We want a beginner's camera quadcopter under our own brand: the aircraft plus a two-stick handheld controller that holds the buyer's phone as the screen. It's for teenagers and parents buying a first drone, and we'd sell about 100,000 sets a year, online only. This is the cheap end of the market, so cost matters in every choice, but it can't feel like a throwaway. Our returns are mostly broken blades and landing gear, so customers must be able to change anything that takes knocks at home, with a small cross-head screwdriver and without opening the body. Nothing may work loose in a parcel either.

It flies indoors and outside on calm days, and holds its height by itself. I want five minutes of hovering per charge, and it should still climb when the battery is well down. Beginners will hit walls and drop it from a metre onto carpet or grass, and the blades shouldn't be the first thing to touch the wall. Keep it under 250 g ready to fly, and within 360 mm square and 155 mm high with everything fitted. The pilot has to tell front from back at a distance. Power is a single 3.7 V lithium battery, charged from USB and swapped without tools.

The camera sends 720p live to the phone, and the user can aim it from level to at least 40 degrees down. In the open, control should reach 50 m and the picture 30 m. The controller runs on AA cells, is no wider than 220 mm, and takes phones 70 to 80 mm wide and up to 250 g at an angle the user can set. Processes and suppliers are up to you.

The designer's answer:

**Lifting it on one cell**

The battery decides most of this. One 3.7 V cell has to hover the aircraft for five minutes and still leave lift to climb. The 250 g limit is a ceiling, not a goal, because every gram is paid for in current. My sum over the pieces comes to 184 g, so each rotor holds 46 g, or 0.45 N.

The cheapest layout puts small propellers straight on small motors. For a given lift, the power that goes into the air rises as the propeller shrinks. At 55 mm each rotor needs at least 4.0 W, and at 145 mm it needs 1.5 W. That factor of 2.6 would cut six minutes to little more than two, so I take 145 mm propellers. Brushless motors could turn them directly, but four of them with their controllers don't belong in a cheap set. I use brushed coreless motors, 8.5 x 20 mm, through one gear stage.

A nine-tooth pinion drives a 71-tooth gear of module 0.4, a ratio of 7.9 to 1 on 16 mm centres. Hover takes 4,400 rpm and 5.6 mN m at each propeller, against 6 mN m rated. Full throttle takes 9.5 mN m, against a peak of 10.5. A blocked motor would draw 3.7 V / 0.32 ohm = 11.6 A, so the driver limits each one to 3 A.

The motor holder sets the gear centres. Copper loss in hover is 1.6² x 0.32 = 0.8 W, and I estimate the can at about 86 C. ABS would slowly let go of it, so the holder is glass-filled nylon. It also carries two ball bearings for a 2 mm hardened stainless shaft. The gear is moulded acetal and runs dry. It's pressed onto a knurled seat, and one small screw across the shaft holds the propeller.

**The body and what hits the wall**

The rotors stand on a 155.6 mm square, which leaves over 10 mm between neighbouring blade circles. The body is an X of hollow arms ending in round pods. ABS walls of 0.9 to 1.1 mm keep it light, and moulding suits both the curved skin and the volume. The top is split into a white front and a black rear, with propellers and guards to match. Two mouldings show the heading without paint.

Full hoops round the propellers would overlap at this spacing. At the same hoop size the rotors would have to move out to about 171 mm, and each hoop would need more than three times the length of rim. I guard only the outward side instead. Each guard is an arc of 84 mm radius on three struts, with about 10 mm between blade tip and rim. A flat wall touches the arc 45 degrees from its middle, so the outer struts stand at 52 degrees, close to the blow. Guards, skids and propellers are polypropylene, which bends where ABS would crack.

Two loop skids run lengthwise, one on each side, and carry the belly 68 mm above the ground. Four separate legs would mean more pieces. If the loops lay crosswise, the front one's bar would be about 47 mm ahead of the camera's tilt axis and 34 mm below it, and would cross the middle of the picture at 36 degrees down. The camera head hangs from a bracket at one side and turns on a stub, where an O-ring holds it by friction. A servo would add cost and mass for a setting made by hand. At 45 degrees down the barrel still clears the ground by more than 12 mm.

**Battery, boards and leads**

The 700 mAh pack has its own case, protection circuit and micro-USB socket, so it charges outside the aircraft. It slides into a bay in the belly and onto a blade header. The user pinches two latches to open the door.

One 46 mm square board above the bay carries the processor, control radio, motion sensor, motor drivers and a barometer for height hold. The barometer sits in an open-cell foam collar, out of draughts. The camera is a bought 720p module with its own Wi-Fi, so the picture doesn't share the control radio.

Motor and lamp leads run inside the arms. On the board, the motors, lamps, switch and camera feed use different plugs, so none of these leads fits a socket of another kind. The four motor plugs are alike, because two motors are bought wound for each direction.

**The controller and the phone**

The controller is two ABS shells round one board. Bought stick modules stand 104 mm apart, and fifteen loose key caps sit on tactile switches. Four AA cells give 6 V, behind a lid whose two screws stay in it.

The phone clamp has a fixed lip and a sliding jaw. Between the foam pads it opens from about 67.5 to 87.5 mm. The spring has 0.6 mm wire, a 4.4 mm mean diameter and about 30 working coils, so its rate is 0.5 N/mm. It's compressed 8 mm when shut and 28 mm when open, which gives 4 to 14 N.

A 250 g phone sits about 70 mm from the hinge: 2.45 N x 0.07 m = 0.17 N m. Two squeezed rubber washers should hold about 1 N m when new. The stalk between hinge and clamp is filled nylon, because that torque brings its thin sections to 31 MPa or more.

**Building and mending it**

Each drive is built on its own: bearings, shaft with gear, then motor. The lower shell takes lamps, drives, switch, door, battery cage and board. The leads are plugged in and the turning directions tested before both upper shells go on, with twelve screws from below. Skids, guards, camera and propellers go on from outside.

The same order serves repairs. A propeller comes off with one screw, a guard with one more once its propeller is off, and a skid with two. The camera also comes off with two, once its lead is unplugged. None of this opens the body.

**Check against the brief**

- Mass under 250 g: met, 184 g by the sum of pieces.
- 360 mm square and 155 mm high: met, 326 mm over the guards and about 138 mm to the blades.
- Five minutes: to be tested. Four motors at 1.6 A and 0.45 A for the electronics empty 0.7 Ah in 6.1 minutes. Stopping at 85% leaves 5.2.
- Climb on a low battery: to be tested. I estimate lift at 1.7 times the weight on a full pack, but only 1.3 times at 3.7 V with warm motors. A pack that is well down gives less than that under load, so the lift at its lowest flying voltage must be worked out too.
- Blades not first at a flat wall: met, the guards' rims stand about 13 mm further out.
- Walls and 1 m falls: walls to be tested, falls missed. I estimate that a guard takes a set from about 5 N at its free ends and a skid from 14 N. A fall brings 0.184 kg x 9.81 m/s² x 1 m = 1.8 J, which two skids at 28 N would need 64 mm to absorb, and the camera hangs only about 22 mm up. Before release, skids and guards need both stronger sections and a springier plastic, sized to stop such knocks before the camera, even aimed down, or the blades touch, and proved by drops and wall hits; any added grams cost flying time.
- Front and back: to be tested at 50 m. White and black show from above, but from below only the guards and propellers differ. If they can't be read, the front and rear lamps need different colours.
- Battery: met, one 3.7 V cell, charged by USB and changed without tools.
- Repairs from outside: met for propellers, guards, skids and camera, with one or two cross-head screws each. A bent rotor shaft would mean opening the body, so it has to be worked out that the blade gives way first.
- Parcel: to be tested by shaking packed sets.
- Camera: met, 720p by the module's rating, and the head tilts from 0 to 45 degrees with no bar across its view. Where the skids reach furthest ahead of the lens, about 35 mm, they stand 47 mm to the side. That is 53 degrees off its line, so a picture up to 100 degrees wide stays clear of them.
- Height hold, flight indoors and outside on calm days, 50 m control and 30 m picture: to be tested.
- Controller: met, about 197 mm wide against 220, with four AA cells.
- Phones 70 to 80 mm wide at an angle the user sets: met, over 40 degrees. Holding 250 g: to be tested with aged washers.
- Not feeling like a throwaway: to be judged by buyers on samples.
- Cost: not costed. Pieces, moulds and assembly must be priced before release.

The tightest point is the motor. Hover uses 93% of its rated torque, and I estimate the winding at about 103 C. Thrust and temperature come first on the first samples. The controller's stop key and the cut-out for a blocked motor also depend on the firmware; the aircraft's own power switch doesn't.

The model doesn't have the stronger sections or the springier plastic of the skids and guards yet.

design.py (build123d, millimetres) builds the pieces and their assembly, and ends with product, the parts list, where each made piece names the folder of its shop programs. Its other words: bodies: what moves as one, the first standing still; joins: how the copies of a body hold; joints: a tree, each at 0 in the pose drawn; after: joints that move first; holds_by: the pair that keeps a setting, or hand, or load; stops: copies that meet at the end of a range; couples: gears, screws, belts and cables; springs: their two ends; cables: drawn only; order: each copy with the way it comes from, and how far; show: about six seconds of the product at work; beside: lies by the product; limbs: a latch, tab or flap that bends as part of its piece; yearly: how many are made in a year; spec: the ratings, loads, sizes and flows of such a product; drives: what moves each axis; balances: it walks, flies, swims or balances. Part 1 of 3:

FILE: design.py
import functools
import math

from build123d import *


# ---- Airframe. Heights count from the seam between its shells, stations along an arm from the middle.
SEAM = 97
ARM = 110
WALL, RIM_WALL, CROWN_WALL = 0.9, 0.95, 1.1  # the lower shell; the upper ones at their rim and crown
DRAFT, SHUT_OFF = 0.6, 4  # of walls; where the halves of a mould meet on each other
BLEND, ROOT_BLEND = 0.5, 0.3  # inside corners of the aircraft: between walls; at the root of a rib or boss
BIG_BLEND, BIG_ROOT_BLEND = 0.8, 0.5  # the same on the transmitter and its clamp
ARMS = {"front left": -45, "rear left": 45, "rear right": 135, "front right": -135}  # as the pilot names them
ARM_ROWS = [  # station of the crown and of the rim, half width; height and fullness above; depth and fullness below
    (0, 25.5, 25.5, 24.5, 2.2, 27.5, 2.8),
    (20, 33, 19.7, 23, 2.2, 27, 2.8),
    (41, 46, 14.8, 19, 2.1, 24, 2.7),
    (62, 63, 10.7, 15, 2.2, 15, 2.4),
    (78, 78, 9.2, 12, 2.3, 10.7, 2.5),
    (90, 90, 11, 11, 2.2, 11, 2.9),
    (100, 100, 15.2, 12.3, 2.2, 11.7, 3.2),
    (ARM, ARM, 18.2, 14, 2.2, 12.5, 3.3)]
RIDGE, RIDGE_END = 0.2, 5  # the crease along each arm's crown: its slope, and the row at which it has faded
CANOPY_EDGE, CANOPY_LEAN, CANOPY_GAP = 4, 3, 0.1
TOWER_D, TOWER_TOP, TOWER_DRAFT = 12, 23, 4
TOWER_SLOTS = [(s * angle, low) for angle, low in ((135, 13.5), (45, 17)) for s in (-1, 1)]
DECK_W, DECK_TOP, ROOF = 11.4, 15.3, 1.6
TIP_LUG_W, TIP_LUG_OUT, TIP_LUG_LOW, TIP_RIB_W, TIP_RIB_TOP = 4, 20, -6, 2.6, 4.6
RIM_TABS = (0.45, 2.4, 3.6)  # places along the rows

# ---- Tapping screws 1.7 and 2.2, and their bosses
PILOT, CLEAR, WELL, BOSS = 1.3, 1.9, 3.6, 3.8
BIG_PILOT, BIG_CLEAR, BIG_WELL, BIG_BOSS = 1.7, 2.4, 4.8, 4.8
ROOT_SCREW, ROOT_JOINT, POD_SCREW, POD_SCREW_OFF, SCREW_SEAT = 44, 8, 92.5, 7.3, -5.8
ROOT_SEAT = ROOT_JOINT - 3.5
WIRE_WAY = 6

# ---- Rotor drive
MODULE, PINION_TEETH, GEAR_TEETH, SHIFT, BACKLASH = 0.4, 9, 71, 0.4, 0.15
CENTRES = MODULE * (PINION_TEETH + GEAR_TEETH) / 2
MOTOR_AT = ARM - CENTRES
MOTOR_D, MOTOR_L, MOTOR_SHAFT, MOTOR_AMPS = 8.5, 20, 1, 3  # coreless motor 8520, and the limit that its driver sets
BEARING_D, BEARING_W, SHAFT_D = 5, 2.5, 2  # ball bearing MR52
MOTOR_PRESS, BEARING_PRESS, GEAR_PRESS, PUSH_FIT, GRIP, MOTOR_GRIP, MOTOR_PLAY = 0.09, 0.05, 0.04, 0.08, 2.9, 6.5, 0.3
HOLDER_LOW, MOTOR_FACE, SOCKET_TOP, TUBE_D, TUBE_TOP, PINION_WAY = -4.2, -3.2, 4.8, 7.2, 17, 6.25
GEAR_LOW, GEAR_FACE, GEAR_HOLES, GEAR_HOLE_R = -7, 2, 6, 7.8
SHAFT_LOW, SHAFT_TOP, SHAFT_HEAD_D, SHAFT_HEAD_H, SEAT_D, SEAT_TOP = -8, 33, 3.2, 0.8, 2.2, -4.6
FLAT_AT, FLAT_LOW, CROSS_HOLE_Z, CROSS_HOLE_D = 0.75, 28, 31, 1.25  # the flat clocks the propeller, and its shoulder sets the height
END_PLAY, PIP_D = 0.3, 2.4
GEAR_VENTS, GEAR_VENT_R = 5, 6.5

# ---- Propeller, 145 mm
HUB_D, HUB_BORE, HUB_FLAT, HUB_WIDEST, HUB_TOP, HUB_MOUTH_D, HUB_SCREW_SEAT = 6.5, 2.05, FLAT_AT + 0.04, 37, 39.2, 3.2, 2.3
BLADE_ROOT = [  # radius; leading edge ahead and high; trailing edge ahead and high; thickness
    (1.5, 2.3, 38, -2.3, 36, 1.6), (4, 4.6, 38.3, -4.2, 34.8, 1.5), (7, 6.6, 38.6, -6.4, 33.5, 1.4)]
BLADE_INNER = [BLADE_ROOT[-1], (13.5, 6.1, 38.8, -11.6, 31.2, 1.2), (20, 5.6, 39, -16.8, 29, 1.1)]
BLADE_OUTER = [BLADE_INNER[-1], (36, 4.2, 39.4, -15.2, 32, 1.1), (52, 2.8, 39.8, -13.2, 35, 1), (68, 1.3, 40.2, -11.2, 37.6, 0.9)]
BLADE_TIP = [BLADE_OUTER[-1], (70.5, 0.7, 40.2, -10.3, 38, 0.9), (72, -1.3, 39.9, -8.2, 38.5, 0.8)]
BLADE_EDGE, CAMBER = 0.7, 0.05
BLADE_ANGLES = {"front left": -144.5, "rear left": -50.5, "rear right": -149.5, "front right": -41}

# ---- Guard, about its rotor's axis
GUARD_R, GUARD_SPAN, GUARD_CORNER = 84, 52, 5
GUARD_RISE = [(13, 7.2), (18, 7.3), (27, 8), (40, 9.5), (55, 12.8), (70, 19.8), (80, 27.3), (GUARD_R, 29.8), (91, 31)]  # radius, height
STRUT_W, STRUT_H, RING_W, RING_H = 3, 3.1, 2.6, 3.9
COLLAR_SPAN, COLLAR_LOW, COLLAR_IN, COLLAR_GAP, COLLAR_WALL, NOTCH_TOP = 68, 3.5, 10, 0.15, 0.9, 6.5
GUARD_SCREW_R, GUARD_SEAT, GUARD_SCREW_SEAT, GUARD_PEG_R = 13.2, 6, 10.9, 13.5

# ---- Belly and skids
BELLY, TUB_HALF, TUB_END = -29, 22.5, 29.2
BELLY_VENTS, THUMB_NOTCH = range(-8, 9, 4), (6, 16)  # half width and front edge
FLOOR = BELLY + WALL
SKID_X, SKID_Y, SKID_LEAN, TENON_W, TENON_D, TENON_H = 41.5, 40, 0.15, 9, 4.4, 7
SKID_ROWS = [  # along the loop from its middle, height over the ground, width
    (SKID_X, SEAM + BELLY, 12), (44.3, 57, 9), (46.6, 44, 7), (48.2, 28, 6.4), (48.8, 14, 6.4)]
SKID_SCREW_X, SKID_SCREW_Z = SKID_X + 5.7, BELLY + TENON_H / 2
SKID_BAR_Z, SKID_BAR_W, SKID_DEPTH, FOOT_X, FOOT_W = 5, 5, 4.4, 37, 9

# ---- Battery bay, switch and flight board
BATTERY, BATTERY_NOSE = (25, 43.5, 10.5), 1.2  # a 9 x 23.5 x 39 pouch cell and its circuit in a 0.6 case
BAY_HALF, BAY_FRONT, BAY_PLAY, BAY_FLARE, CAGE_Z, CAGE_T = 12.9, -18, 0.15, 1, -15, 1
DOOR_Y, DOOR_Z, DOOR_T, DOOR_HALF, DOOR_PLAY, DOOR_PIN_D, DOOR_PIN_OUT = 26.8, CAGE_Z - 1.2, 1.6, 12.9, 0.15, 2, 15.5
LATCH_W, LATCH_DEEP, LATCH_SLIT, LATCH_ROOT, LATCH_END, LATCH_RANGE = 1.1, 2.9, 1.4, 1.2, 15.8, 6.3
BARB_OUT, BARB_FACE, BARB_FROM, BARB_TO = 13.7, 0.6, 9.8, 11.2
SWITCH_AT, SWITCH_SIZE, SWITCH_EARS, SWITCH_HOLES, SWITCH_TRAVEL, KNOB_W, KNOB_L = (8, -24), (10.6, 5.8, 5.5), (19.6, 5.8, 0.5), 15, 3, 3, 9  # slide switch SS12F15
SWITCH_Z, SWITCH_SCREWS = FLOOR + 5.2, [(SWITCH_AT[0] + s * SWITCH_HOLES / 2, SWITCH_AT[1]) for s in (-1, 1)]
INLET_AT, INLET_SIZE, BLADE_SIZE, BLADE_PITCH, SLOT_MOUTH = (-5, -19.7), (11, 3, 11), (0.6, 3.7, 4), 2.5, 1.8  # battery blade header, 2.5 mm pitch
BLADE_XS = [(k - 1.5) * BLADE_PITCH for k in range(4)]
BOARD_SIZE, BOARD_T, BOARD_Z, BOARD_POST_X, BOARD_POST_Y = 46, 1, -11, 15.4, 13.5
QUARTERS = [(1, -1), (1, 1), (-1, 1), (-1, -1)]  # in the order of ARMS
BOARD_HOLES = [(sx * BOARD_POST_X, sy * BOARD_POST_Y) for sx, sy in QUARTERS]
PLUG_ROW, PLUG_TOP, PLUG_PITCH, HEADER_SIZE = 19.6, 7.5, 2, (6, 4.7, 6)  # TE HPI
FINE_TOP, FINE_PITCH, FINE_SIZE = 5.7, 1.25, (3, 3.2, 4.2)  # Molex PicoBlade; a header is one pitch longer for each further pole
LAMP_POLES, SWITCH_POLES, CAMERA_POLES = 2, 3, 4  # no lead fits a socket of another kind
MOTOR_PLUGS = [(sx * PLUG_ROW, sy * 6, 90) for sx, sy in QUARTERS]
LAMP_PLUGS = [(sx * 18, sy * PLUG_ROW, 0) for sx, sy in QUARTERS]
SWITCH_PLUG, CAMERA_PLUG = (7, -PLUG_ROW, 0), (7.5, PLUG_ROW, 0)
BAROMETER_AT, AERIAL_AT = (0.5, -11.8), (-8, 20.5)
BAROMETER, BAROMETER_FOAM, FOAM_WINDOW = (2.5, 2, 0.95), (10, 9.5, 3), (3.8, 3.3)  # BMP280
FOAM_LID = (*BAROMETER_FOAM[:2], 2)
SOCKET_SIZE, OUTLET_AT, OUTLET_FLANGE = (5.9, 4.5, 6), (17.4, 20.3), (10, 5.7, 1)  # the camera plugs into the belly
WING_W, WING_T, WING_OUT, WING_BARB = 2.4, 0.5, 4.05, 0.5
LENS_AT, LENS_L, LENS_W, LENS_SEAT, LENS_LOW = 78, 13, 5.4, -8, -13
STRIP_SCREW, STRIP_Z, STRIP_T, STRIP_W, STRIP_ENDS, STRIP_PADS = 67, -7, 0.8, 6, (61.4, 85.6), 63.1

# ---- Camera. Its halves are drawn with the lens along z and y up.
TILT_Y, TILT_Z, TILT_RANGE = -2, 39, 45
HEAD_HALF, HEAD_LOW, HEAD_HIGH, HEAD_DEPTH, HEAD_WALL = 19.5, -17, 19.5, 13.5, 1.05
BARREL_D, BARREL_OUT, BEZEL_L, BEZEL_STEP, DRUM_R, DRUM_END = 31, 24, 4, 0.5, 11.5, -27
MODULE_Z, MODULE_SCREWS, GROMMET_D = 4, [(14.2, -12), (-14.2, 14)], 7.6
BRACKET_FACE, BRACKET_DEPTH, BRACKET_R, STUB_D, STUB_L, STOP_R, STOP_D = -27.5, 7.5, 12.5, 6, 4.7, 7.7, 2.9
RING_CORD, RING_SEAT, RING_SQUEEZE, RING_POCKET = 1.5, 0.15, 0.2, 9.3  # O-ring 6 x 1.5
BRACKET_SCREWS, BRACKET_T, PIVOT_WASHER = [(-17.8, -20.5), (-17.8, 19.5)], 2, (2.7, 8, 0.8)

# ---- Transmitter, in its own frame: x across, y away from the pilot, z up from the table
PAD_PLACE = Location((97.5, -211, 0), (0, 0, -45))
CASE_SEAM, CASE_SLOPE, CASE_FACE, CASE_WALL = 20, 0.14, 47, 1.8
CASE_ROWS = [  # rim x, y; edge of the face x, y, fullness; edge of the underside x, y, fullness
    (0, -7, 0, 10, 2.6, 0, 15, 2.4),
    (27, -7.5, 24, 9, 2.6, 27, 15, 2.4),
    (48, -9.5, 44, 6, 2.4, 52, 10, 2.1),
    (55.5, -19, 56, 3, 2.2, 63, -7, 2.4),
    (63.5, -35, 62, 0, 2.1, 69, -25, 2.4),
    (76, -51, 65, -1, 2.1, 78, -37, 2.4),
    (90, -51, 67, 0, 2, 86, -37, 2.4),
    (97.5, -35, 69, 3, 1.8, 89, -27, 2.4),
    (97.5, -7, 70, 13, 1.9, 87, -6, 2.4),
    (92, 25, 69, 30, 2.2, 77, 22, 2.4),
    (83, 54, 64, 49, 2.1, 66, 48, 2.4),
    (70, 80, 56, 64, 2.3, 55, 65, 2.4),
    (50, 94, 44, 70, 2.3, 41, 75, 2.4),
    (26, 93.5, 22, 71, 2.2, 22, 76, 2.4),
    (0, 92, 0, 71, 2.2, 0, 76, 2.4)]
GRIP_LINE = [(95, 36), (82, 35), (70, 30), (64, 20), (61.5, 6), (56, -4), (47, -14)]
PANEL_LINE = [(0, 38), (11, 43), (18, 56), (24, 71), (33, 82), (38, 100)]
RELIEF = 0.5
STICK_X, STICK_Y, STICK_PIVOT, STICK_RANGE, DOME_R, STEM_D, STEM_TOP, SPIGOT_D = 52, 51, 36.6, 25, 15.5, 6.4, 59, 4.2
SPIGOT_L, CAP_WEB = 4, 1.3
COLLAR_TOP, COLLAR_BORE, CAP_D, CAP_TOP, CAP_FLUTES = 52.7, 24, 19.5, 69.3, 24
KEYPAD_X, KEYPAD_Y, KEYPAD_D, KEYPAD_TOP = 27.2, 16.3, 31, 47.6
SEGMENT_IN, SEGMENT_OUT, SEGMENT_GAP, KEY_TOP, KEY_SEAT, KEY_PLAY, KEY_FREE, KEY_TRAVEL = 6.1, 13.4, 1.7, 49.4, 42.5, 0.3, 0.2, 0.3
SEGMENT_R = 9.6
CENTRE_KEY_D, SIDE_KEY_D, SIDE_KEY_TOP, SIDE_KEY_X, SIDE_KEY_YS = 9, 7, 51, 51.5, (26.5, 11)
POWER_AT, LAMP_AT = (0, 52), (0, KEYPAD_Y)
PLUNGER_D, PLUNGER_TOP, LEAD_IN = 3.4, 45.6, 0.5  # tactile switch 6 x 6 x 17
STICKS = [(s * STICK_X, STICK_Y) for s in (-1, 1)]
KEYPADS = [(s * KEYPAD_X, KEYPAD_Y) for s in (-1, 1)]
SEGMENTS = [Location((x, y, 0), (0, 0, a)) * Pos(SEGMENT_R, 0) for x, y in KEYPADS for a in range(0, 360, 90)]
CENTRE_KEYS = [*KEYPADS, POWER_AT]
SIDE_KEYS = [(s * SIDE_KEY_X, y) for s in (-1, 1) for y in SIDE_KEY_YS]
KEYS = [*((p.position.X, p.position.Y) for p in SEGMENTS), *CENTRE_KEYS, *SIDE_KEYS]
RADIO_Z, RADIO_T, RADIO_HALF, RADIO_FRONT, RADIO_REAR = 27, 1.6, 66, 0.5, 64
RADIO_HOLES = [(0, 4.5), *((s * x, y) for x, y in ((42.5, 32.5), (22, 59.5)) for s in (-1, 1))]
RADIO_DOWELS, DOWEL_D, DOWEL_TIP = [(s * 61, 20) for s in (-1, 1)], 3, 20
CELL_PLUG, RADIO_AERIAL = (-37, 40), (10, 61.5)
CASE_SCREWS = [(s * x, y) for x, y in ((81, -30), (76, 20), (46, 74)) for s in (-1, 1)]
BUZZER_AT, BUZZER_VENTS = (-54, 37), (-4, 0, 4)  # under the board
CASE_TABS = (1, 4, 8, 10, 13)  # places along the rows
BOX_HALF, BOX_FRONT, BOX_REAR = 43.7, 0.5, 82
CELL_PITCH, CELL_L, CELL_Z, CELL_FRONT, CELL_REAR, CELL_ROOF, CONTACT_T, CONTACT_OUT = 15, 50.3, 9.1, 13, 70, 16.5, 0.8, 2.5  # AA cells
TOOTH_OUT, NIP_GAP, NIP_PROUD = 0.35, 6.2, 0.6  # the contacts' teeth, and the ribs beside each plus dimple
CELL_XS = [(k - 1.5) * CELL_PITCH for k in range(4)]
LID_HALF, LID_T, LID_SEAT, LID_SCREWS = 33, 1.6, 2.6, [(0, 8.5), (0, 74.5)]
CAPTIVE_L, WAIST_D, WAIST_L, CAPTIVE_HOLE = 7, 1.2, 2.4, 1.5  # the lid's screws cut through its holes once, and then stay in them

# ---- Phone clamp, in its own frame: y up the plate from its lower edge, z out of its front
HINGE_Y, HINGE_Z, CLAMP_TILT, CLAMP_RANGE, EAR_IN, EAR_OUT, EAR_R = 108, 22.5, 26, 40, 8.1, 12.5, 6.2
EAR_SEAT, EAR_RAMP, HEAD_WELL, NUT_POCKET = 10.3, (0.7, 1.6), 6.2, 5.7  # for ISO 7045 M3 and ISO 10511 M3
STALK_L, STALK_D, KNUCKLE_R, KNUCKLE_HALF, HEEL, HEEL_HALF, HINGE_BORE, HINGE_WASHER = 19, 8, 6, 7, 8, 5, 3.1, (5, 11, 1.5)
WASHER_SPIGOT = 0.8
GUSSET_X, GUSSET_T = (EAR_IN + EAR_OUT) / 2, 1  # inside the case, behind each ear of the fork
PLATE_HALF, PLATE_L, PLATE_SEAM, PLATE_T, PLATE_WALL = 49, 96, 4, 9, 1.6
LIP_W, LIP_TOP, JAW_HALF, JAW_TOP, JAW_FACE, JAW_W, JAW_TRAVEL = 7.5, 21.5, 28, 28, 81, 8.5, 20
JAW_BEVEL, PANEL_FROM, PANEL_TO, PLATE_RELIEF = (3.5, 7), 16, 55, 0.3
ARROW_HALF, ARROW_FROM, ARROW_TIP, ARROW_BARS, ARROW_BAR_W = 7.5, 67.5, 74.5, (58.5, 63), 2
TONGUE_END, SPRING_FOOT, SPRING_L, SPRING_D, JAW_STOP_X, JAW_STOP_Y = 24, 27, 46, 5, 15, 56
PADDLE_SCREWS, PADDLE_T, NECK_W, CLAMP_JOINT = [(s * 7.5, y) for y in (9.2, 17.8) for s in (-1, 1)], 4.4, 10, 2.5
CLAMP_SCREWS = [*PADDLE_SCREWS, *((s * 41, y) for y in (16, 88) for s in (-1, 1))]
BRACE_HALF, BRACE_FROM, BRACE_TO, BRACE_H = 17, 1.2, 28, 3
FOAM_PAD, FOAM_CORNER = (50, 13, 3), 1


def tan(degrees):
    return math.tan(math.radians(degrees))


def polar(r, degrees):
    return r * math.cos(math.radians(degrees)), r * math.sin(math.radians(degrees))


def drafted(outline, root, tip, draft=DRAFT):
    """The outline, lying at the height root, drawn up or down to tip and narrowing on the way."""
    solid = Solid.extrude(Pos(0, 0, root) * outline.face(), (0, 0, tip - root))
    sides = [f for f in solid.faces() if abs(f.normal_at().Z) < 0.5]
    return solid.draft(sides, Plane((0, 0, root), (1, 0, 0), (0, 0, tip - root)), draft)


def peg(x, y, root, tip, d, draft=DRAFT):
    """A round boss or hole, d across at its tip."""
    h, plane = abs(tip - root), Plane((x, y, root), (1, 0, 0), (0, 0, tip - root))
    return Solid.make_cone(d / 2 + h * tan(draft), d / 2, h, plane) if draft else Solid.make_cylinder(d / 2, h, plane)


def rib(x0, x1, y0, y1, root, tip, r=0.0, draft=DRAFT, edge=0.0):
    """A rib, block or pocket with these sizes at its tip; r rounds its corners and edge its tip."""
    more = abs(tip - root) * tan(draft)
    with BuildSketch() as outline, Locations(((x0 + x1) / 2, (y0 + y1) / 2)):
        w, h = abs(x1 - x0) + 2 * more, abs(y1 - y0) + 2 * more
        RectangleRounded(w, h, r + more) if r else Rectangle(w, h)
    solid = drafted(outline.sketch, root, tip, draft)
    return solid.fillet(edge, solid.edges().group_by(Axis.Z)[-1 if tip > root else 0]) if edge else solid


def oval(x, y, length, width, root, tip, draft=DRAFT, edge=0.0, turn=0):
    """The same with round ends."""
    more = 2 * abs(tip - root) * tan(draft)
    with BuildSketch() as outline, Locations((x, y)):
        SlotOverall(length + more, width + more, rotation=turn)
    solid = drafted(outline.sketch, root, tip, draft)
    return solid.fillet(edge, solid.edges().group_by(Axis.Z)[-1 if tip > root else 0]) if edge else solid


def turned(*profile):
    """A body of revolution about z, from (radius, height) or (radius, height, corner radius)."""
    with BuildPart() as part:
        with BuildSketch(Plane.XZ) as section:
            Polygon(*(p[:2] for p in profile), align=None)
            for r, z, corner in (p for p in profile if len(p) == 3):
                fillet(section.vertices().sort_by_distance((r, z, 0))[0], corner)
        revolve(axis=Axis.Z)
    return part.part.solid()


def add_blended(features, radius, mode=Mode.ADD, where=lambda edge: True):
    """Joins or cuts one feature after the other, and rounds the corner at the root of each."""
    for feature in features:
        add(feature, mode=mode)
        fillet([e for e in edges(Select.NEW) if e.length > 1 and where(e)], radius)


def level(z):
    """Picks the edges that lie at this height."""
    return lambda edge: all(abs(edge.position_at(k / 3).Z - z) < 1e-3 for k in range(4))


def flared(feature, floor, radius):
    """A rib or boss that is sunk into a flat floor at this height, with a blend all round its root."""
    size = feature.bounding_box()
    root = min(size.min.Z, size.max.Z, key=lambda z: abs(z - floor))
    ground = Solid.make_box(size.size.X + 6, size.size.Y + 6, abs(root - floor), Plane((size.min.X - 3, size.min.Y - 3, min(root, floor))))
    joined = feature.fuse(ground).clean()
    return joined.fillet(radius, new_edges(feature, ground, combined=joined).filter_by(level(floor))) - ground + feature


def cross_pin(x0, x1, d, y=0.0, z=0.0):
    return Solid.make_cylinder(d / 2, abs(x1 - x0), Plane((min(x0, x1), y, z), (0, 1, 0), (1, 0, 0)))


def on_arms(solids, angles=tuple(ARMS.values())):
    return [s.rotate(Axis.Z, a) for a in angles for s in solids]


def between(rows, t):
    """The row at t on a smooth curve through the rows; the first and the last only give its direction."""
    k = min(int(t), len(rows) - 4)
    u = t - k
    return [b + u * (c - a + u * (2 * a - 5 * b + 4 * c - d + u * (3 * (b - c) + d - a))) / 2 for a, b, c, d in zip(*rows[k:k + 4])]


def along(rows, t):
    """The same for rows that run straight on at both ends."""
    beyond = lambda a, b: [2 * p - q for p, q in zip(a, b)]
    return between([beyond(rows[0], rows[1]), *rows, beyond(rows[-1], rows[-2])], t)


# ---------------------------------------------------------------- airframe
def ridge(t, side):
    """The slope on each side of the crown's crease."""
    return RIDGE * (side > 0) * min(1, 2 * math.sin(math.pi * min(t / RIDGE_END, 1)) ** 2)


def arm_point(t, angle, side):
    """A point of an arm's skin: t counts rows, angle runs from the rim to the crown, side is 1 above the seam and -1 below."""
    second, last = ARM_ROWS[1], ARM_ROWS[-2]
    rows = [(-second[0], second[2], second[1], *second[3:]), *ARM_ROWS, (2 * ARM - last[0], 2 * ARM - last[1], *last[2:])]
    crown, rim, half, *sizes = between(rows, t)
    high, full = sizes[:2] if side > 0 else sizes[2:]
    c, s = abs(math.cos(angle)), abs(math.sin(angle))
    reach = (c ** full + s ** full) ** (-1 / full)
    out = reach * c * (1 - 0.04 * high / half * reach * s * c)
    fall = ridge(t, side) * half * out * (1 - out) ** 2
    return Vector(math.sqrt(crown ** 2 + (rim ** 2 - crown ** 2) * out ** 2), half * out, side * high * reach * s - fall)


def arm_section(t, side, inset):
    points, end = [], len(ARM_ROWS) - 1
    for k in range(11):
        angle = k * math.pi / 20
        p = arm_point(t, angle, side)
        outward = arm_point(min(t + 0.01, end), angle, side) - arm_point(max(t - 0.01, 0), angle, side)
        upward = arm_point(t, min(angle + 0.01, math.pi / 2), side) - arm_point(t, max(angle - 0.01, 0), side)
        p -= upward.cross(outward).normalized() * inset * side
        x, y = ((p.X + p.Y) / 2,) * 2 if t == 0 else (ARM if t == end else p.X, p.Y)
        points.append(Vector(x, y, p.Z * (k > 0)) if k < 10 else Vector(x * (t > 0), 0, p.Z))
    step = points[10] - points[9]
    start = (arm_point(t, 0.001, side) - arm_point(t, 0, side)).normalized() * (points[1] - points[0]).length
    return Edge.make_spline(points, [start, Vector(step.X * (t == 0), step.Y, -step.Y * ridge(t, side))], parameters=list(range(11)), scale=False)


@functools.cache
def airframe(side, inset=0.0):
    """The X-shaped body above or below the seam: four lofted arms that end in round pods."""
    end = len(ARM_ROWS) - 1
    sections = [arm_section(end * k / 21, side, inset) for k in range(22)]
    flank = Shell.make_loft([Wire([s]) for s in sections]).face()
    pod = Face.revolve(sections[-1], -180, Axis((ARM, 0, 0), (0, 0, 1)))
    faces = on_arms([flank, flank.mirror(Plane.XZ), pod])
    rim = [e for f in faces for e in f.edges() if e.length > 1 and abs(e.position_at(0.5).Z) < 1e-4]
    return Solid(Shell([*faces, Face(Wire.combine(rim, 1e-5)[0])])).fix()


POD_SCREWS = [(POD_SCREW, s * POD_SCREW_OFF) for s in (-1, 1)]
GUARD_PEGS = [polar(GUARD_PEG_R, s * GUARD_SPAN) for s in (-1, 1)]


def upper_shell(angles, y0, y1):
    """The top of the airframe over two arms, between y0 and y1."""
    keep = Solid.make_box(3 * ARM, y1 - y0, 60, Plane((-1.5 * ARM, y0, -20))).rotate(Axis((0, CANOPY_EDGE, 0), (1, 0, 0)), CANOPY_LEAN)
    r, low = TOWER_D / 2, 5
    foot = r + (TOWER_TOP - low) * tan(TOWER_DRAFT)
    tower = Pos(MOTOR_AT, 0) * turned((0, low), (foot, low), (r, TOWER_TOP, 1.5), (0, TOWER_TOP))
    bore = Pos(MOTOR_AT, 0) * turned((0, low), (foot - RIM_WALL, low), (r - RIM_WALL, TOWER_TOP - ROOF, 0.8), (0, TOWER_TOP - ROOF))
    deck = lambda less, top: oval(ARM - 7, 0, 14 + DECK_W - 2 * less, DECK_W - 2 * less, 6.5, top, 8, BLEND if less else 0.7)
    seat = lambda width, floor: oval(ARM + GUARD_SCREW_R + 3, 0, width + 6, width, 15, floor)
    with BuildPart() as room:
        add(Pos(0, 0, RIM_WALL - CROWN_WALL) * airframe(1, RIM_WALL))
        add(keep.moved(Pos(0, math.copysign(1, -y0 - y1))), mode=Mode.INTERSECT)
        add(on_arms([bore, deck(RIM_WALL, DECK_TOP - ROOF)], angles))
        add_blended(on_arms([peg(ROOT_SCREW, 0, 22, ROOT_JOINT, BOSS - 0.3, 0.8), seat(6.8, GUARD_SEAT - CROWN_WALL)], angles), ROOT_BLEND, Mode.SUBTRACT)
        bosses = [*(peg(x, y, 18, 0, BOSS - 0.4, 0.8) for x, y in POD_SCREWS),
                  rib(MOTOR_AT + 2.5, MOTOR_AT + 6.2, -0.5, 0.5, TOWER_TOP, MOTOR_FACE + MOTOR_L + MOTOR_PLAY),  # keeps the motor in mesh
                  peg(ARM + GUARD_SCREW_R, 0, GUARD_SEAT, 0.4, BOSS - 0.4, 1), *(peg(ARM + x, y, 14, 6.2, 4.2, 1) for x, y in GUARD_PEGS)]
        add(on_arms(bosses, angles), mode=Mode.SUBTRACT)
    with BuildPart() as shell:
        add(airframe(1))
        add(keep, mode=Mode.INTERSECT)
        add(on_arms([tower, deck(0, DECK_TOP), oval(ARM + TIP_LUG_OUT - 3.3, 0, 5.6, TIP_RIB_W, 0, TIP_RIB_TOP, 2)], angles))
        add(room.part, mode=Mode.SUBTRACT)
        # slots that air the motor, the hole for the bearing tube, the guard's seat, pilot holes
        slots = [Location((MOTOR_AT, 0, 0), (0, 0, a)) * rib(4.3, 8, -0.7, 0.7, TOWER_TOP + 1, foot) for a, foot in TOWER_SLOTS]
        holes = [peg(ARM, 0, DECK_TOP - 2, DECK_TOP + 1, TUBE_D + 0.3, 0), seat(4.6, GUARD_SEAT),
                 peg(ARM + GUARD_SCREW_R, 0, 0, GUARD_SEAT + 1, PILOT - 0.1, 0.7), *(peg(ARM + x, y, 13, 7.3, 2, 1) for x, y in GUARD_PEGS),
                 peg(ROOT_SCREW, 0, ROOT_JOINT - 1, ROOT_JOINT + 8, PILOT - 0.1, 0.7), *(peg(x, y, -1, 6.5, PILOT - 0.1, 0.7) for x, y in POD_SCREWS)]
        add(on_arms(slots + holes, angles), mode=Mode.SUBTRACT)
    return shell.part


def make_canopy():
    return upper_shell((ARMS["front left"], ARMS["front right"]), -ARM, CANOPY_EDGE)


def make_rear_shell():
    return upper_shell((ARMS["rear left"], ARMS["rear right"]), CANOPY_EDGE + CANOPY_GAP, ARM)


def rim_place(point, t):
    """A place on a rim, with x running along it."""
    way = point(t + 0.01) - point(t - 0.01)
    return Location(point(t), (0, 0, math.degrees(math.atan2(way.Y, way.X))))


def pocket_frame(at, size, more):
    return [c + s * (d / 2 + more) for c, d in zip(at, size) for s in (-1, 1)]


def tub(less):
    """The flat-bottomed belly."""
    return rib(less - TUB_HALF, TUB_HALF - less, less - TUB_END, TUB_END - less, -10, BELLY + less, 7 - less, 6, 2.5 - less)


def lower_quarter():
    """One arm of the lower shell, with its skid socket and its corner of the belly."""
    arm, skid = [ARMS["front left"]], (SKID_Y, -SKID_X)  # the skids run lengthwise, clear of the camera's view
    corner = Solid.make_box(ARM, ARM, 60, Plane((0, -ARM, -50)))
    tabs = [rim_place(lambda t: arm_point(t, 0, 1), t) for t in RIM_TABS]
    both = lambda solids: [*solids, *(s.mirror(Plane.XZ) for s in solids)]
    socket_floor = BELLY + TENON_H
    with BuildPart() as room:
        add(airframe(-1, WALL))
        add(Pos(-1, 1) * corner, mode=Mode.INTERSECT)
        add([tub(WALL), oval(*skid, 11.2, 6, -9.5, socket_floor + 1.2, 4.5, BLEND, turn=90)])
        # screw wells, wire rib, lamp seat and post, the drive's rest, the pip that backs the shaft while its propeller goes on, ribs under the rim tabs
        add_blended(on_arms([rib(ROOT_SCREW - WALL / 2, ROOT_SCREW + WALL / 2, -20, 20, BELLY, -0.5)], arm), BLEND, Mode.SUBTRACT)
        add_blended(on_arms([peg(ROOT_SCREW, 0, BELLY, -0.3, WELL + 2 * WALL + 0.3), *(peg(x, y, -14, HOLDER_LOW, WELL + 2 * WALL) for x, y in POD_SCREWS),
                             oval(LENS_AT, 0, LENS_L + 2.2, LENS_W + 2.2, -15, LENS_SEAT), peg(STRIP_SCREW, 0, -16, STRIP_Z, BOSS - 0.2),
                             peg(ARM, 0, -13, SHAFT_LOW - SHAFT_HEAD_H - END_PLAY - 0.1, PIP_D, 3)], arm), ROOT_BLEND, Mode.SUBTRACT)
        add(on_arms([*both([rib(POD_SCREW - 1.5, POD_SCREW + 1.5, POD_SCREW_OFF + 1, 15, -14, HOLDER_LOW - 0.4)]),
                     rib(ARM + 15.3, ARM + 19, -0.6, 0.6, -13, HOLDER_LOW), *both([p * rib(-0.5, 0.5, -2.6, 1, -20, 0) for p in tabs])], arm), mode=Mode.SUBTRACT)
    with BuildPart() as quarter:
        add(airframe(-1))
        add(corner, mode=Mode.INTERSECT)
        add_blended([tub(0) & corner, oval(*skid, 13, 7.6, -9, BELLY, 4.5, turn=90)], BLEND, where=lambda e: min(abs(e.center().X), abs(e.center().Y)) > 0.1)
        add(on_arms([oval(ARM + TIP_LUG_OUT - 3, 0, 6, TIP_LUG_W, 0, TIP_LUG_LOW, 2)], arm))
        add(room.part, mode=Mode.SUBTRACT)
        add(on_arms([peg(ROOT_SCREW, 0, -1, ROOT_JOINT, WELL + 2 * WALL), *both([p * rib(-0.45, 0.45, -2.5, -RIM_WALL - 0.2, -0.5, 1.5) for p in tabs])], arm))
        wells = [peg(ROOT_SCREW, 0, BELLY, ROOT_SEAT, WELL), peg(ROOT_SCREW, 0, ROOT_SEAT - 1, ROOT_JOINT + 1, CLEAR, 0)]
        for x, y in POD_SCREWS:
            wells += [peg(x, y, -14, SCREW_SEAT, WELL), peg(x, y, SCREW_SEAT - 1, 0, CLEAR, 0), peg(x, y, 0, HOLDER_LOW - 0.6, 3.4)]
        openings = [oval(LENS_AT, 0, LENS_L + 0.2, LENS_W + 0.2, LENS_SEAT + 1, -15), peg(STRIP_SCREW, 0, 0, STRIP_Z - 4.8, PILOT, 0),
                    *(peg(ARM + x, y, -14, -10, 5.5, 0) for x, y in (polar(GEAR_VENT_R, 360 * k / GEAR_VENTS) for k in range(GEAR_VENTS))),
                    *both([rib(ROOT_SCREW - 2, ROOT_SCREW + 2, WIRE_WAY - 1.2, WIRE_WAY + 1.2, 0, -3.5)])]
        socket = rib(*pocket_frame(skid, (TENON_D, TENON_W), 0.1), BELLY - 1, socket_floor + 0.1, ROOT_BLEND, edge=0.25)
        add([*on_arms(wells + openings, arm), socket], mode=Mode.SUBTRACT)
    return quarter.part.solid()


def plan(*corners):
    with BuildSketch() as sketch:
        Polygon(*corners, align=None)
    return sketch.sketch


def lower_shell_body():
    both = lambda solids: [*solids, *(s.mirror(Plane.YZ) for s in solids)]
    front = both([lower_quarter()])
    cheek = rib(BAY_HALF + 0.05, DOOR_PIN_OUT + 0.3, DOOR_Y - 2.6, 40, BELLY, CAGE_Z)
    guide, side = BATTERY[0] / 2 + BAY_PLAY, BAY_HALF + 0.1
    wedge = drafted(plan((guide - 0.05, BAY_FRONT + 2), (side + 0.5, BAY_FRONT + 2), (side + 0.5, BAY_FRONT + 24), (guide - 0.05, BAY_FRONT + 9)), FLOOR - 0.2, CAGE_Z - 4)
    with BuildPart() as shell:
        add(front[0].fuse(front[1], *(q.mirror(Plane.XZ) for q in front), glue=True))
        # the bay's sides with the wedges that centre the pack, its end stop, the door's cheeks, and posts for board, bracket and switch
        add([flared(s, FLOOR, BLEND) for s in (
            *both([rib(side, side + WALL - 0.1, BAY_FRONT, DOOR_Y - 1, FLOOR - 0.2, CAGE_Z)]), rib(-side - 0.4, side + 0.4, BAY_FRONT - WALL, BAY_FRONT - 0.03, FLOOR - 0.2, FLOOR + 3.5),
            *(peg(x, y, FLOOR - 0.2, CAGE_Z, BOSS) for x, y in BOARD_HOLES), *(peg(x, y, FLOOR - 0.2, BELLY + 6, BOSS - 0.2) for x, y in BRACKET_SCREWS),
            *(peg(x, y, FLOOR - 0.2, SWITCH_Z, BOSS - 0.2) for x, y in SWITCH_SCREWS))])
        add(both([wedge, (cheek & airframe(-1, WALL / 2)).fuse(cheek & tub(WALL / 2))]))
        sill, seat, jamb, flare = DOOR_Y - DOOR_T / 2, DOOR_PIN_D / 2 + 0.12, DOOR_HALF + DOOR_PLAY + 0.1, DOOR_Y + 1.9
        lintel = rib(-8, 8, DOOR_Y + 2.5, 46, CAGE_Z + 1.5, DOOR_Z + DOOR_T / 2 + 0.02)  # the open door lies against it
        mouth = [(jamb, sill), (jamb, flare), (jamb + BAY_FLARE, flare + 2.5), (jamb + BAY_FLARE, 45)]
        lean = rib(-TUB_HALF, TUB_HALF, sill + 0.05, 45, BELLY - 1, CAGE_Z + 0.1, draft=SHUT_OFF)  # the bay's sides end in a slant, on which the mould's halves shut
        doorway = [drafted(plan(*mouth, *((-x, y) for x, y in mouth[::-1])), BELLY - 1, CAGE_Z + 1) - lintel,
                   rib(-BARB_OUT - 0.3, BARB_OUT + 0.3, sill + 0.05, DOOR_Y + BARB_FACE, BELLY - 1, CAGE_Z + 0.2),
                   *both([rib(DOOR_HALF - LATCH_W, BARB_OUT + 0.3, sill - 1.5, DOOR_Y + BARB_FACE, BELLY - 1, CAGE_Z + 0.2) & lean]),
                   rib(-DOOR_PIN_OUT - 0.8, DOOR_PIN_OUT + 0.8, DOOR_Y - seat, DOOR_Y + seat, CAGE_Z + 0.3, DOOR_Z - seat),
                   rib(-THUMB_NOTCH[0], THUMB_NOTCH[0], THUMB_NOTCH[1], DOOR_Y + 2.5, BELLY - 1, FLOOR + 0.5, 2)]
        floor = [rib(*pocket_frame(SWITCH_AT, (KNOB_W + SWITCH_TRAVEL, KNOB_W), 0.3), BELLY - 1, FLOOR + 1),
                 *(rib(*pocket_frame(OUTLET_AT, size, 0.1), BELLY - 1, FLOOR + 0.5) for size in (SOCKET_SIZE[1::-1], (WING_W, 2 * WING_OUT))),
                 *(peg(x, y, CAGE_Z + 1, CAGE_Z - 6, PILOT, 0) for x, y in BOARD_HOLES), *(peg(x, y, BELLY - 1, BELLY + 4.8, PILOT, 0) for x, y in BRACKET_SCREWS),
                 *(peg(x, y, SWITCH_Z + 1, FLOOR + 0.1, PILOT, 0) for x, y in SWITCH_SCREWS), *(oval(x, 3, 20, 1.6, BELLY - 1, FLOOR + 1, turn=90) for x in BELLY_VENTS)]
        add(doorway + floor, mode=Mode.SUBTRACT)
    return shell.part


def skid_screw_holes(out):
    """Counterbore and hole in the outer end of each skid socket."""
    return [cross_pin(sx * SKID_SCREW_X, sx * (SKID_SCREW_X + out), WELL, sy * SKID_Y, SKID_SCREW_Z).fuse(
        cross_pin(sx * (SKID_X + TENON_W / 2 - 0.2), sx * SKID_SCREW_X, CLEAR, sy * SKID_Y, SKID_SCREW_Z)).rotate(Axis.Z, 90) for sx, sy in QUARTERS]


def make_lower_shell():
    with BuildPart() as shell:
        add(lower_shell_body())
        add(skid_screw_holes(3), mode=Mode.SUBTRACT)
    return shell.part


def make_battery_cage():
    """The bay's roof. It carries the flight board, and two ribbed fingers keep the door's pins in their seats."""
    top, rear, finger = CAGE_Z + CAGE_T, DOOR_Y + 2, (DOOR_HALF + 0.4, DOOR_PIN_OUT + 0.3)
    with BuildPart() as cage:
        with BuildSketch(Plane.XY.offset(CAGE_Z)):
            with Locations((0, -BOARD_POST_Y)):
                Rectangle(2 * finger[1], DOOR_Y - 1.2 + BOARD_POST_Y, align=(Align.CENTER, Align.MIN))
            with Locations(*((s * sum(finger) / 2, DOOR_Y) for s in (-1, 1))):
                Rectangle(finger[1] - finger[0], 2 * (rear - DOOR_Y))
            with Locations(*BOARD_HOLES):
                Circle(2.5)
            RectangleRounded(18, 21, 2, mode=Mode.SUBTRACT)
            with Locations((0, 18.5)):
                RectangleRounded(18, 9, 2, mode=Mode.SUBTRACT)
        extrude(amount=CAGE_T)
        add_blended([rib(s * 14, s * 15.2, BOARD_POST_Y, rear - 0.5, top - 0.2, top + 2) for s in (-1, 1)], ROOT_BLEND)
        add([peg(x, y, top, BOARD_Z, BOSS + 0.2, 1) for x, y in BOARD_HOLES])
        add_blended([rib(s * 10, s * 11, 0.5 - BOARD_POST_Y, DOOR_Y - 2, CAGE_Z + 0.2, FLOOR + BATTERY[2] + 0.3) for s in (-1, 1)], ROOT_BLEND)
        add([peg(x, y, CAGE_Z, BOARD_Z, CLEAR, 1) for x, y in BOARD_HOLES], mode=Mode.SUBTRACT)
    return cage.part


def make_battery_door():
    """Drawn about its hinge, y down the door and z outward. A slit on each side frees a latch, whose end stands out under the belly.
    The barbs ramp in and hold on square faces; pinching both ends frees them."""
    low, inner = DOOR_Z - BELLY - 0.1, -DOOR_T / 2
    with BuildPart() as door:
        with BuildSketch(Plane.XY.offset(inner)):
            Rectangle(2 * DOOR_HALF, low, align=(Align.CENTER, Align.MIN))
            with Locations(*((s * (DOOR_HALF - LATCH_W - LATCH_SLIT / 2), LATCH_ROOT + low) for s in (-1, 1))):
                SlotOverall(2 * low, LATCH_SLIT, rotation=90, mode=Mode.SUBTRACT)
        extrude(amount=DOOR_T)
        with BuildSketch(Plane.XY.offset(inner)), Locations(*((s * (DOOR_HALF - LATCH_W / 2), 0) for s in (-1, 1))):
            Rectangle(LATCH_W, LATCH_END, align=(Align.CENTER, Align.MIN))
        extrude(amount=LATCH_DEEP)
        with BuildSketch(Plane.XZ.offset(-BARB_TO)):
            Polygon((DOOR_HALF, inner), (BARB_OUT, BARB_FACE - 0.2), (BARB_OUT, BARB_FACE), (DOOR_HALF, BARB_FACE), align=None)
            mirror(about=Plane.YZ)
        extrude(amount=BARB_TO - BARB_FROM)
        add(cross_pin(-DOOR_PIN_OUT, DOOR_PIN_OUT, DOOR_PIN_D))
    return door.part


def make_lamp_lens():
    with BuildPart() as lens:
        with BuildSketch(Plane.XY.offset(LENS_SEAT)):
            SlotOverall(LENS_L + 2.2, LENS_W + 2.2)
        extrude(amount=STRIP_Z - LENS_SEAT)
        add(oval(0, 0, LENS_L - 0.1, LENS_W - 0.1, LENS_SEAT, LENS_LOW, edge=1.6))
        add(oval(0, 0, LENS_L - 2.2, LENS_W - 2.2, STRIP_Z, LENS_LOW + 1.1, edge=0.6), mode=Mode.SUBTRACT)
    return lens.part


def make_lamp_strip():
    """About its screw hole."""
    with BuildPart() as strip:
        with BuildSketch():
            with Locations((sum(STRIP_ENDS) / 2 - STRIP_SCREW, 0)):
                Rectangle(STRIP_ENDS[1] - STRIP_ENDS[0], STRIP_W)
            Circle(CLEAR / 2, mode=Mode.SUBTRACT)
        extrude(amount=STRIP_T)
    return strip.part


def make_flight_board():
    with BuildPart() as board:
        with BuildSketch():
            RectangleRounded(BOARD_SIZE, BOARD_SIZE, 1)
            with Locations(*BOARD_HOLES):
                Circle(CLEAR / 2, mode=Mode.SUBTRACT)
        extrude(amount=BOARD_T)
    return board.part


def foam(size, window=None):
    with BuildPart() as pad:
        with BuildSketch():
            RectangleRounded(size[0], size[1], FOAM_CORNER)
            if window:
                RectangleRounded(*window, FOAM_CORNER, mode=Mode.SUBTRACT)
        extrude(amount=size[2])
    return pad.part


def make_barometer_foam():
    """An open-cell collar. The sensor stands free in its window and breathes through its sides."""
    return foam(BAROMETER_FOAM, FOAM_WINDOW)


def make_foam_lid():
    """Keeps light and draught out of the collar's window, 2 mm above the sensor."""
    return foam(FOAM_LID)


def skid_back(z):
    """The skid's flat inner side leans outward toward the ground."""
    return TENON_D / 2 - (SEAM + BELLY - z) * SKID_LEAN


def skid_sections(channel):
    """Half-round sections round the loop, or those of the channel that lightens its inner side."""
    x, z, width = SKID_ROWS[-1]
    r = z - SKID_BAR_Z
    leg = [along(SKID_ROWS, k / 2) for k in range(2 if channel else 0, 2 * len(SKID_ROWS) - 1)]
    stations = [(px, pz, w, 0) for px, pz, w in leg]
    stations += [(x - r + polar(r, a)[0], z + polar(r, a)[1], width + (SKID_BAR_W - width) * a / -90, a) for a in range(-15, -91, -15)]
    stations += [((x - r) * f, SKID_BAR_Z, SKID_BAR_W, -90) for f in (0.92, 0.8, 0.6, 0.4, 0.2, 0)]
    stations += [(-px, pz, w, -180 - a) for px, pz, w, a in stations[-2::-1]]
    wires = []
    for px, pz, w, a in stations:
        half, deep, back = (w / 2 - 1.3, SKID_DEPTH - 1.5, -0.5) if channel else (w / 2, SKID_DEPTH, -0.2)
        spot = lambda u, v: Vector(px + polar(u, a)[0], skid_back(pz + polar(u, a)[1]) - v, pz + polar(u, a)[1])
        front = Edge.make_bezier(spot(half, back), spot(half * 0.97, deep * 0.9), spot(half * 0.5, deep * 1.06), spot(-half * 0.5, deep * 1.06), spot(-half * 0.97, deep * 0.9), spot(-half, back))
        wires.append(Wire([front, Edge.make_line(spot(-half, back), spot(half, back))]))
    return wires


def skid_pilots(out=0.0):
    return [cross_pin(s * SKID_X, s * (SKID_SCREW_X + out), PILOT, 0, SEAM + SKID_SCREW_Z) for s in (-1, 1)]


def make_skid():
    """Drawn with x along the loop, y = 0 through its tenons and z = 0 on the ground; its place turns it lengthwise."""
    shoulder = SEAM + BELLY
    with BuildPart() as skid:
        add(Solid.make_loft(skid_sections(False)))
        add([Plane.XZ.offset(-skid_back(SKID_BAR_Z) - 1).location * rib(s * FOOT_X - FOOT_W / 2, s * FOOT_X + FOOT_W / 2, 0, SKID_BAR_Z - 1.4, 0, 4.8, 0.5) for s in (-1, 1)])
        with BuildSketch(Plane.XY.offset(shoulder)) as tenons:
            with Locations((-SKID_X, 0.1), (SKID_X, 0.1)):
                Trapezoid(TENON_W, TENON_D + 0.1, 88, rotation=180)
            fillet(tenons.vertices().group_by(Axis.Y)[0], 1.6)
        extrude(amount=TENON_H + 1)
        with BuildSketch(Plane.YZ):
            top = shoulder + TENON_H
            Polygon((skid_back(-1), -1), (TENON_D / 2, shoulder), (TENON_D / 2, top), (-20, top - 22 * tan(DRAFT)), (-20, -1), align=None)
        extrude(amount=2 * SKID_X, both=True, mode=Mode.INTERSECT)
        add(Solid.make_loft(skid_sections(True)), mode=Mode.SUBTRACT)
        add(skid_pilots(), mode=Mode.SUBTRACT)
    return skid.part

# ---------------------------------------------------------------- rotor drive
def make_motor_holder():
    """About the rotor's axis; x points away from the body."""
    ears = [(x - ARM, y) for x, y in POD_SCREWS]
    with BuildPart() as holder:
        with BuildSketch(Plane.XY.offset(HOLDER_LOW)):
            Circle(TUBE_D / 2 + 0.6)
            with Locations((-CENTRES, 0)):
                Circle(MOTOR_D / 2 + 1.3)
            with Locations((ears[0][0], 0)):
                SlotCenterToCenter(2 * POD_SCREW_OFF, 4.2, rotation=90)
            with Locations((-CENTRES / 2, 0)):
                Rectangle(CENTRES, 6)
            Rectangle(16, 3, align=(Align.MIN, Align.CENTER))
        extrude(amount=MOTOR_FACE - HOLDER_LOW)
        add([peg(0, 0, MOTOR_FACE, TUBE_TOP, TUBE_D), peg(-CENTRES, 0, MOTOR_FACE, SOCKET_TOP, MOTOR_D + 1.8),
             rib(-CENTRES + 4.5, -3, -0.5, 0.5, MOTOR_FACE, SOCKET_TOP - 1), rib(3, 15, -0.4, 0.4, MOTOR_FACE, -1.2)])
        add([s for x, y in ears for s in (peg(x, y, MOTOR_FACE, 0, 3.5), peg(x, y, HOLDER_LOW, HOLDER_LOW - 0.5, 3.25))])
        # motor socket, slotted to grip, and the two bearing seats
        bore, drawn = (MOTOR_D - MOTOR_PRESS) / 2, (MOTOR_GRIP - GRIP) * tan(DRAFT)
        add([Pos(-CENTRES, 0, MOTOR_FACE) * turned((0, 0), (bore, 0), (bore, GRIP), (bore + drawn, MOTOR_GRIP), (bore + 0.3, SOCKET_TOP - MOTOR_FACE), (0, SOCKET_TOP - MOTOR_FACE)),
             peg(-CENTRES, 0, HOLDER_LOW, 0, PINION_WAY, 2),
             *(Location((-CENTRES, 0, 0), (0, 0, a)) * rib(3, 6.5, -0.6, 0.6, SOCKET_TOP + 1, -1) for a in (-55, 55))], mode=Mode.SUBTRACT)
        add([peg(0, 0, HOLDER_LOW, HOLDER_LOW + BEARING_W, BEARING_D - BEARING_PRESS, 0), peg(0, 0, TUBE_TOP, TUBE_TOP - BEARING_W, BEARING_D - BEARING_PRESS, 0),
             peg(0, 0, HOLDER_LOW, TUBE_TOP, 3.7), *(peg(x, y, HOLDER_LOW - 1, 1, CLEAR, 0) for x, y in ears)], mode=Mode.SUBTRACT)
        mouths = [e for e in holder.edges().filter_by(GeomType.CIRCLE) if abs(e.radius - (BEARING_D - BEARING_PRESS) / 2) < 1e-4 and abs(e.center().Z - (HOLDER_LOW + TUBE_TOP) / 2) > 10]
        chamfer(mouths, 0.2)
    return holder.part


def teeth(count, shift, tip):
    """The outline of a spur gear with 20 degree involute flanks; one tooth points along x."""
    pitch = MODULE * count / 2
    base, root, outer = pitch * math.cos(math.radians(20)), pitch - MODULE * (1.25 - shift), pitch + MODULE * (tip + shift)
    involute = lambda r: math.tan(a := math.acos(min(base / r, 1))) - a
    half = lambda r: math.degrees((MODULE * (math.pi / 2 + 2 * shift * tan(20)) - BACKLASH / 2) / (2 * pitch) + involute(pitch) - involute(r))
    radii = [root + (outer - root) * k / 4 for k in range(5)]
    edges = []
    for k in range(count):
        a, step = 360 * k / count, 360 / count
        up, down = ([Vector(*polar(r, a + s * half(r))) for r in radii] for s in (-1, 1))
        edges += [Edge.make_spline(up), Edge.make_line(up[-1], down[-1]), Edge.make_spline(down[::-1]), Edge.make_line(down[0], polar(root, a + step - half(root)))]
    return Face(Wire(edges))


def make_main_gear():
    top, rim = GEAR_LOW + GEAR_FACE, MODULE * GEAR_TEETH / 2 - 2
    with BuildPart() as gear:
        with BuildSketch(Plane.XY.offset(GEAR_LOW)):
            add(teeth(GEAR_TEETH, -SHIFT, 1))
            with PolarLocations(GEAR_HOLE_R, GEAR_HOLES):
                Circle(2.9, mode=Mode.SUBTRACT)
        extrude(amount=GEAR_FACE)
        add(turned((2.3, top + 1), (2.5, GEAR_LOW + 1.1), (rim - 0.2, GEAR_LOW + 1.1), (rim, top + 1)), mode=Mode.SUBTRACT)
        add([peg(0, 0, GEAR_LOW, SHAFT_LOW, 4.6), peg(0, 0, top, HOLDER_LOW, 3.2, 25)])
        add(peg(0, 0, SHAFT_LOW, HOLDER_LOW, SEAT_D - GEAR_PRESS, 0), mode=Mode.SUBTRACT)
    return gear.part


SHAFT_PROFILE = [(0, SHAFT_LOW - SHAFT_HEAD_H), (SHAFT_HEAD_D / 2 - 0.2, SHAFT_LOW - SHAFT_HEAD_H), (SHAFT_HEAD_D / 2, SHAFT_LOW - SHAFT_HEAD_H + 0.2),
                 (SHAFT_HEAD_D / 2, SHAFT_LOW), (SEAT_D / 2, SHAFT_LOW), (SEAT_D / 2, SEAT_TOP), (SHAFT_D / 2, SEAT_TOP + 0.3),
                 (SHAFT_D / 2, SHAFT_TOP - 0.4), (SHAFT_D / 2 - 0.2, SHAFT_TOP), (0, SHAFT_TOP)]


def shaft_flat(at):
    """What the flat takes off the shaft's end, and what stands on it in the hub."""
    return Solid.make_box(2, 4, 10, Plane((-at - 2, -2, FLAT_LOW)))


def make_rotor_shaft():
    """The gear's seat is knurled. The cross hole lies at the far end of the hub's bore, where the bending has all but died out."""
    with BuildPart() as shaft:
        add(turned(*SHAFT_PROFILE))
        add([shaft_flat(FLAT_AT), cross_pin(-2, 2, CROSS_HOLE_D, z=CROSS_HOLE_Z)], mode=Mode.SUBTRACT)
    return shaft.part


def blade_line(row, u):
    """The middle of a blade's section; u runs from the leading to the trailing edge."""
    r, y0, z0, y1, z1, _ = row
    return Vector(r, y0 + (y1 - y0) * u, z0 + (z1 - z0) * u + 4 * CAMBER * (y0 - y1) * u * (1 - u))


def blade_section(row):
    skin = lambda s: [blade_line(row, u) + Vector(0, 0, s * t / 2) for u, t in ((0, BLADE_EDGE), (0.5, row[5] * 1.1), (1, BLADE_EDGE))]
    top, under = skin(1), skin(-1)
    return Wire([Edge.make_spline(top, parameters=[0, 1, 2]), Edge.make_line(top[2], under[2]), Edge.make_spline(under[::-1], parameters=[0, 1, 2]), Edge.make_line(under[0], top[0])])


def hub_screw_hole(out=0.0):
    """Counterbore and pilot for the screw that crosses the shaft."""
    return [cross_pin(-HUB_D / 2 - out, -HUB_SCREW_SEAT, 2.5, z=CROSS_HOLE_Z), cross_pin(-HUB_SCREW_SEAT, HUB_D / 2, 1, z=CROSS_HOLE_Z)]


def propeller(hand):
    """hand 1 turns anticlockwise seen from above."""
    low, r = TUBE_TOP + END_PLAY, HUB_D / 2
    with BuildPart() as prop:
        with BuildPart(mode=Mode.PRIVATE) as blade:
            for rows in (BLADE_ROOT, BLADE_INNER, BLADE_OUTER, BLADE_TIP):
                add(Solid.make_loft([blade_section(row) for row in rows]))
        add(turned((0, low), (1.55, low), (1.7, low + 0.4), (r - 0.25, low + 0.4), (r, HUB_WIDEST), (r - 0.05, HUB_TOP, 1.2), (0, HUB_TOP)))
        one = blade.part if hand > 0 else blade.part.mirror(Plane.XZ)
        add([one, one.rotate(Axis.Z, 180)])
        # the bore is drilled up to the shaft's shoulder, and moulded with a flat above it
        add([turned((0, low), (HUB_BORE / 2, low), (HUB_BORE / 2, FLAT_LOW), (0, FLAT_LOW + HUB_BORE / 2 * tan(31))),
             peg(0, 0, FLAT_LOW, HUB_TOP, HUB_BORE, 0) - shaft_flat(HUB_FLAT), peg(0, 0, HUB_TOP + 2, SHAFT_TOP + 0.5, HUB_MOUTH_D - 0.1), *hub_screw_hole()], mode=Mode.SUBTRACT)
    return prop.part


def make_propeller_a():
    return propeller(-1)


def make_propeller_b():
    return propeller(1)


def guard_height(r):
    k = max(i for i, row in enumerate(GUARD_RISE[:-1]) if row[0] <= max(r, GUARD_RISE[0][0]))
    low, high = k, k + 1
    for _ in range(20):
        low, high = ((low + high) / 2, high) if along(GUARD_RISE, (low + high) / 2)[0] < r else (low, (low + high) / 2)
    return along(GUARD_RISE, low)[1]


def guard_bar(stations):
    """A rounded bar through upright sections (x, y, heading, width, height)."""
    wires = []
    for x, y, heading, w, h in stations:
        with BuildSketch() as section:
            RectangleRounded(w, h, 1.1)
        wires.append(Plane((x, y, guard_height(math.hypot(x, y))), polar(1, heading + 90), polar(1, heading)) * section.wire())
    return Solid.make_loft(wires)


def pod_dome(grow):
    """The pod's section, grown by so much, as (radius, height) from its rim toward its top."""
    return [(p.Y, p.Z) for p in (arm_section(len(ARM_ROWS) - 1, 1, -grow).position_at(k / 12) for k in range(10))]


def make_guard():
    def dome(grow, span):
        points = pod_dome(grow)
        with BuildPart() as solid:
            with BuildSketch(Plane.XZ):
                with BuildLine():
                    Spline(*points)
                    Polyline(points[-1], (points[-1][0], 0), points[0])
                make_face()
            revolve(axis=Axis.Z, revolution_arc=2 * span)
        return solid.part.rotate(Axis.Z, -span)

    def strut(angle, end):
        radii = [13 + (end - 13) * k / 10 for k in range(11)]
        return [(*polar(r, angle), angle, STRUT_W + more, STRUT_H + 2 * more) for r, more in zip(radii, (0.9, 0.6, 0.15, *[0] * 8))]

    short = math.degrees(math.asin(GUARD_CORNER / (GUARD_R - GUARD_CORNER)))
    reach = math.sqrt((GUARD_R - GUARD_CORNER) ** 2 - GUARD_CORNER ** 2)
    centre = Vector(reach, GUARD_CORNER).rotate(Axis.Z, -GUARD_SPAN)
    corner = [(centre.X + polar(GUARD_CORNER, a - 90)[0], centre.Y + polar(GUARD_CORNER, a - 90)[1], a, STRUT_W + (RING_W - STRUT_W) * f, STRUT_H + (RING_H - STRUT_H) * f)
              for f in (0, 0.25, 0.5, 0.75, 1) for a in [(90 + short) * f - GUARD_SPAN]]
    side = [guard_bar(strut(-GUARD_SPAN, reach)), guard_bar(corner)]
    with BuildPart() as bars:
        add(guard_bar([(*polar(GUARD_R, a), a + 90, RING_W, RING_H) for a in ((GUARD_SPAN - short) * k / 8 for k in range(-8, 9))]))
        add([guard_bar(strut(0, reach)).fuse(guard_bar([(reach + (GUARD_R - 0.3 - reach) * f, 0, 0, STRUT_W + 4.5 * f ** 2.5, STRUT_H - 0.2 * f) for f in (0, 0.25, 0.5, 0.75, 1)]), glue=True, tol=1e-3)])
    with BuildPart() as guard:
        add(dome(COLLAR_GAP + COLLAR_WALL, COLLAR_SPAN))
        add(dome(COLLAR_GAP, 90), mode=Mode.SUBTRACT)
        add([peg(0, 0, 0, 20, 2 * COLLAR_IN, 0), peg(0, 0, -1, COLLAR_LOW, 60, 0)], mode=Mode.SUBTRACT)
        # a notch under each strut lets the mould's core reach it
        add(on_arms([rib(14, 24, -2.1, 2.1, COLLAR_LOW - 1, NOTCH_TOP, draft=10)], (-GUARD_SPAN, 0, GUARD_SPAN)), mode=Mode.SUBTRACT)
        add([bars.part.solid().fuse(*side, *(s.mirror(Plane.XZ) for s in side), glue=True, tol=1e-3) - dome(COLLAR_GAP + 0.3, 90),
             peg(GUARD_SCREW_R, 0, GUARD_SEAT + 1, GUARD_SCREW_SEAT + 1.6, 5.1) - dome(COLLAR_GAP + 0.3, 90)])
        add([peg(GUARD_SCREW_R, 0, GUARD_SCREW_SEAT + 1.3, GUARD_SEAT, 4.4), *(peg(x, y, 12, 7.6, 1.8) & dome(COLLAR_GAP + 0.6, 90) for x, y in GUARD_PEGS)])
        add([peg(GUARD_SCREW_R, 0, 15, GUARD_SCREW_SEAT, 3.4), peg(GUARD_SCREW_R, 0, 0, 15, CLEAR, 0)], mode=Mode.SUBTRACT)
    return guard.part


def make_motor_can():
    with BuildPart() as can:
        add(turned((MOTOR_SHAFT / 2 + 0.02, 0), (MOTOR_D / 2, 0, 0.4), (MOTOR_D / 2, MOTOR_L), (0, MOTOR_L), (0, 15.05), (MOTOR_SHAFT / 2 + 0.02, 15.05)))
    return can.part


def make_motor_pinion():
    with BuildPart() as pinion:
        with BuildSketch(Plane.XY.offset(-4.4)):
            add(teeth(PINION_TEETH, SHIFT, 0.85))
        extrude(amount=3.4)
        add(peg(0, 0, -4.6, 15, MOTOR_SHAFT, 0))
    return pinion.part


def ring(bore, outside, width):
    with BuildPart() as part:
        with BuildSketch():
            Circle(outside / 2)
            Circle(bore / 2, mode=Mode.SUBTRACT)
        extrude(amount=width)
    return part.part


# ---------------------------------------------------------------- camera
def pivot_profile(*points):
    """A body of revolution about the tilt axis, from (radius, x)."""
    return Plane.YZ.location * turned(*points)
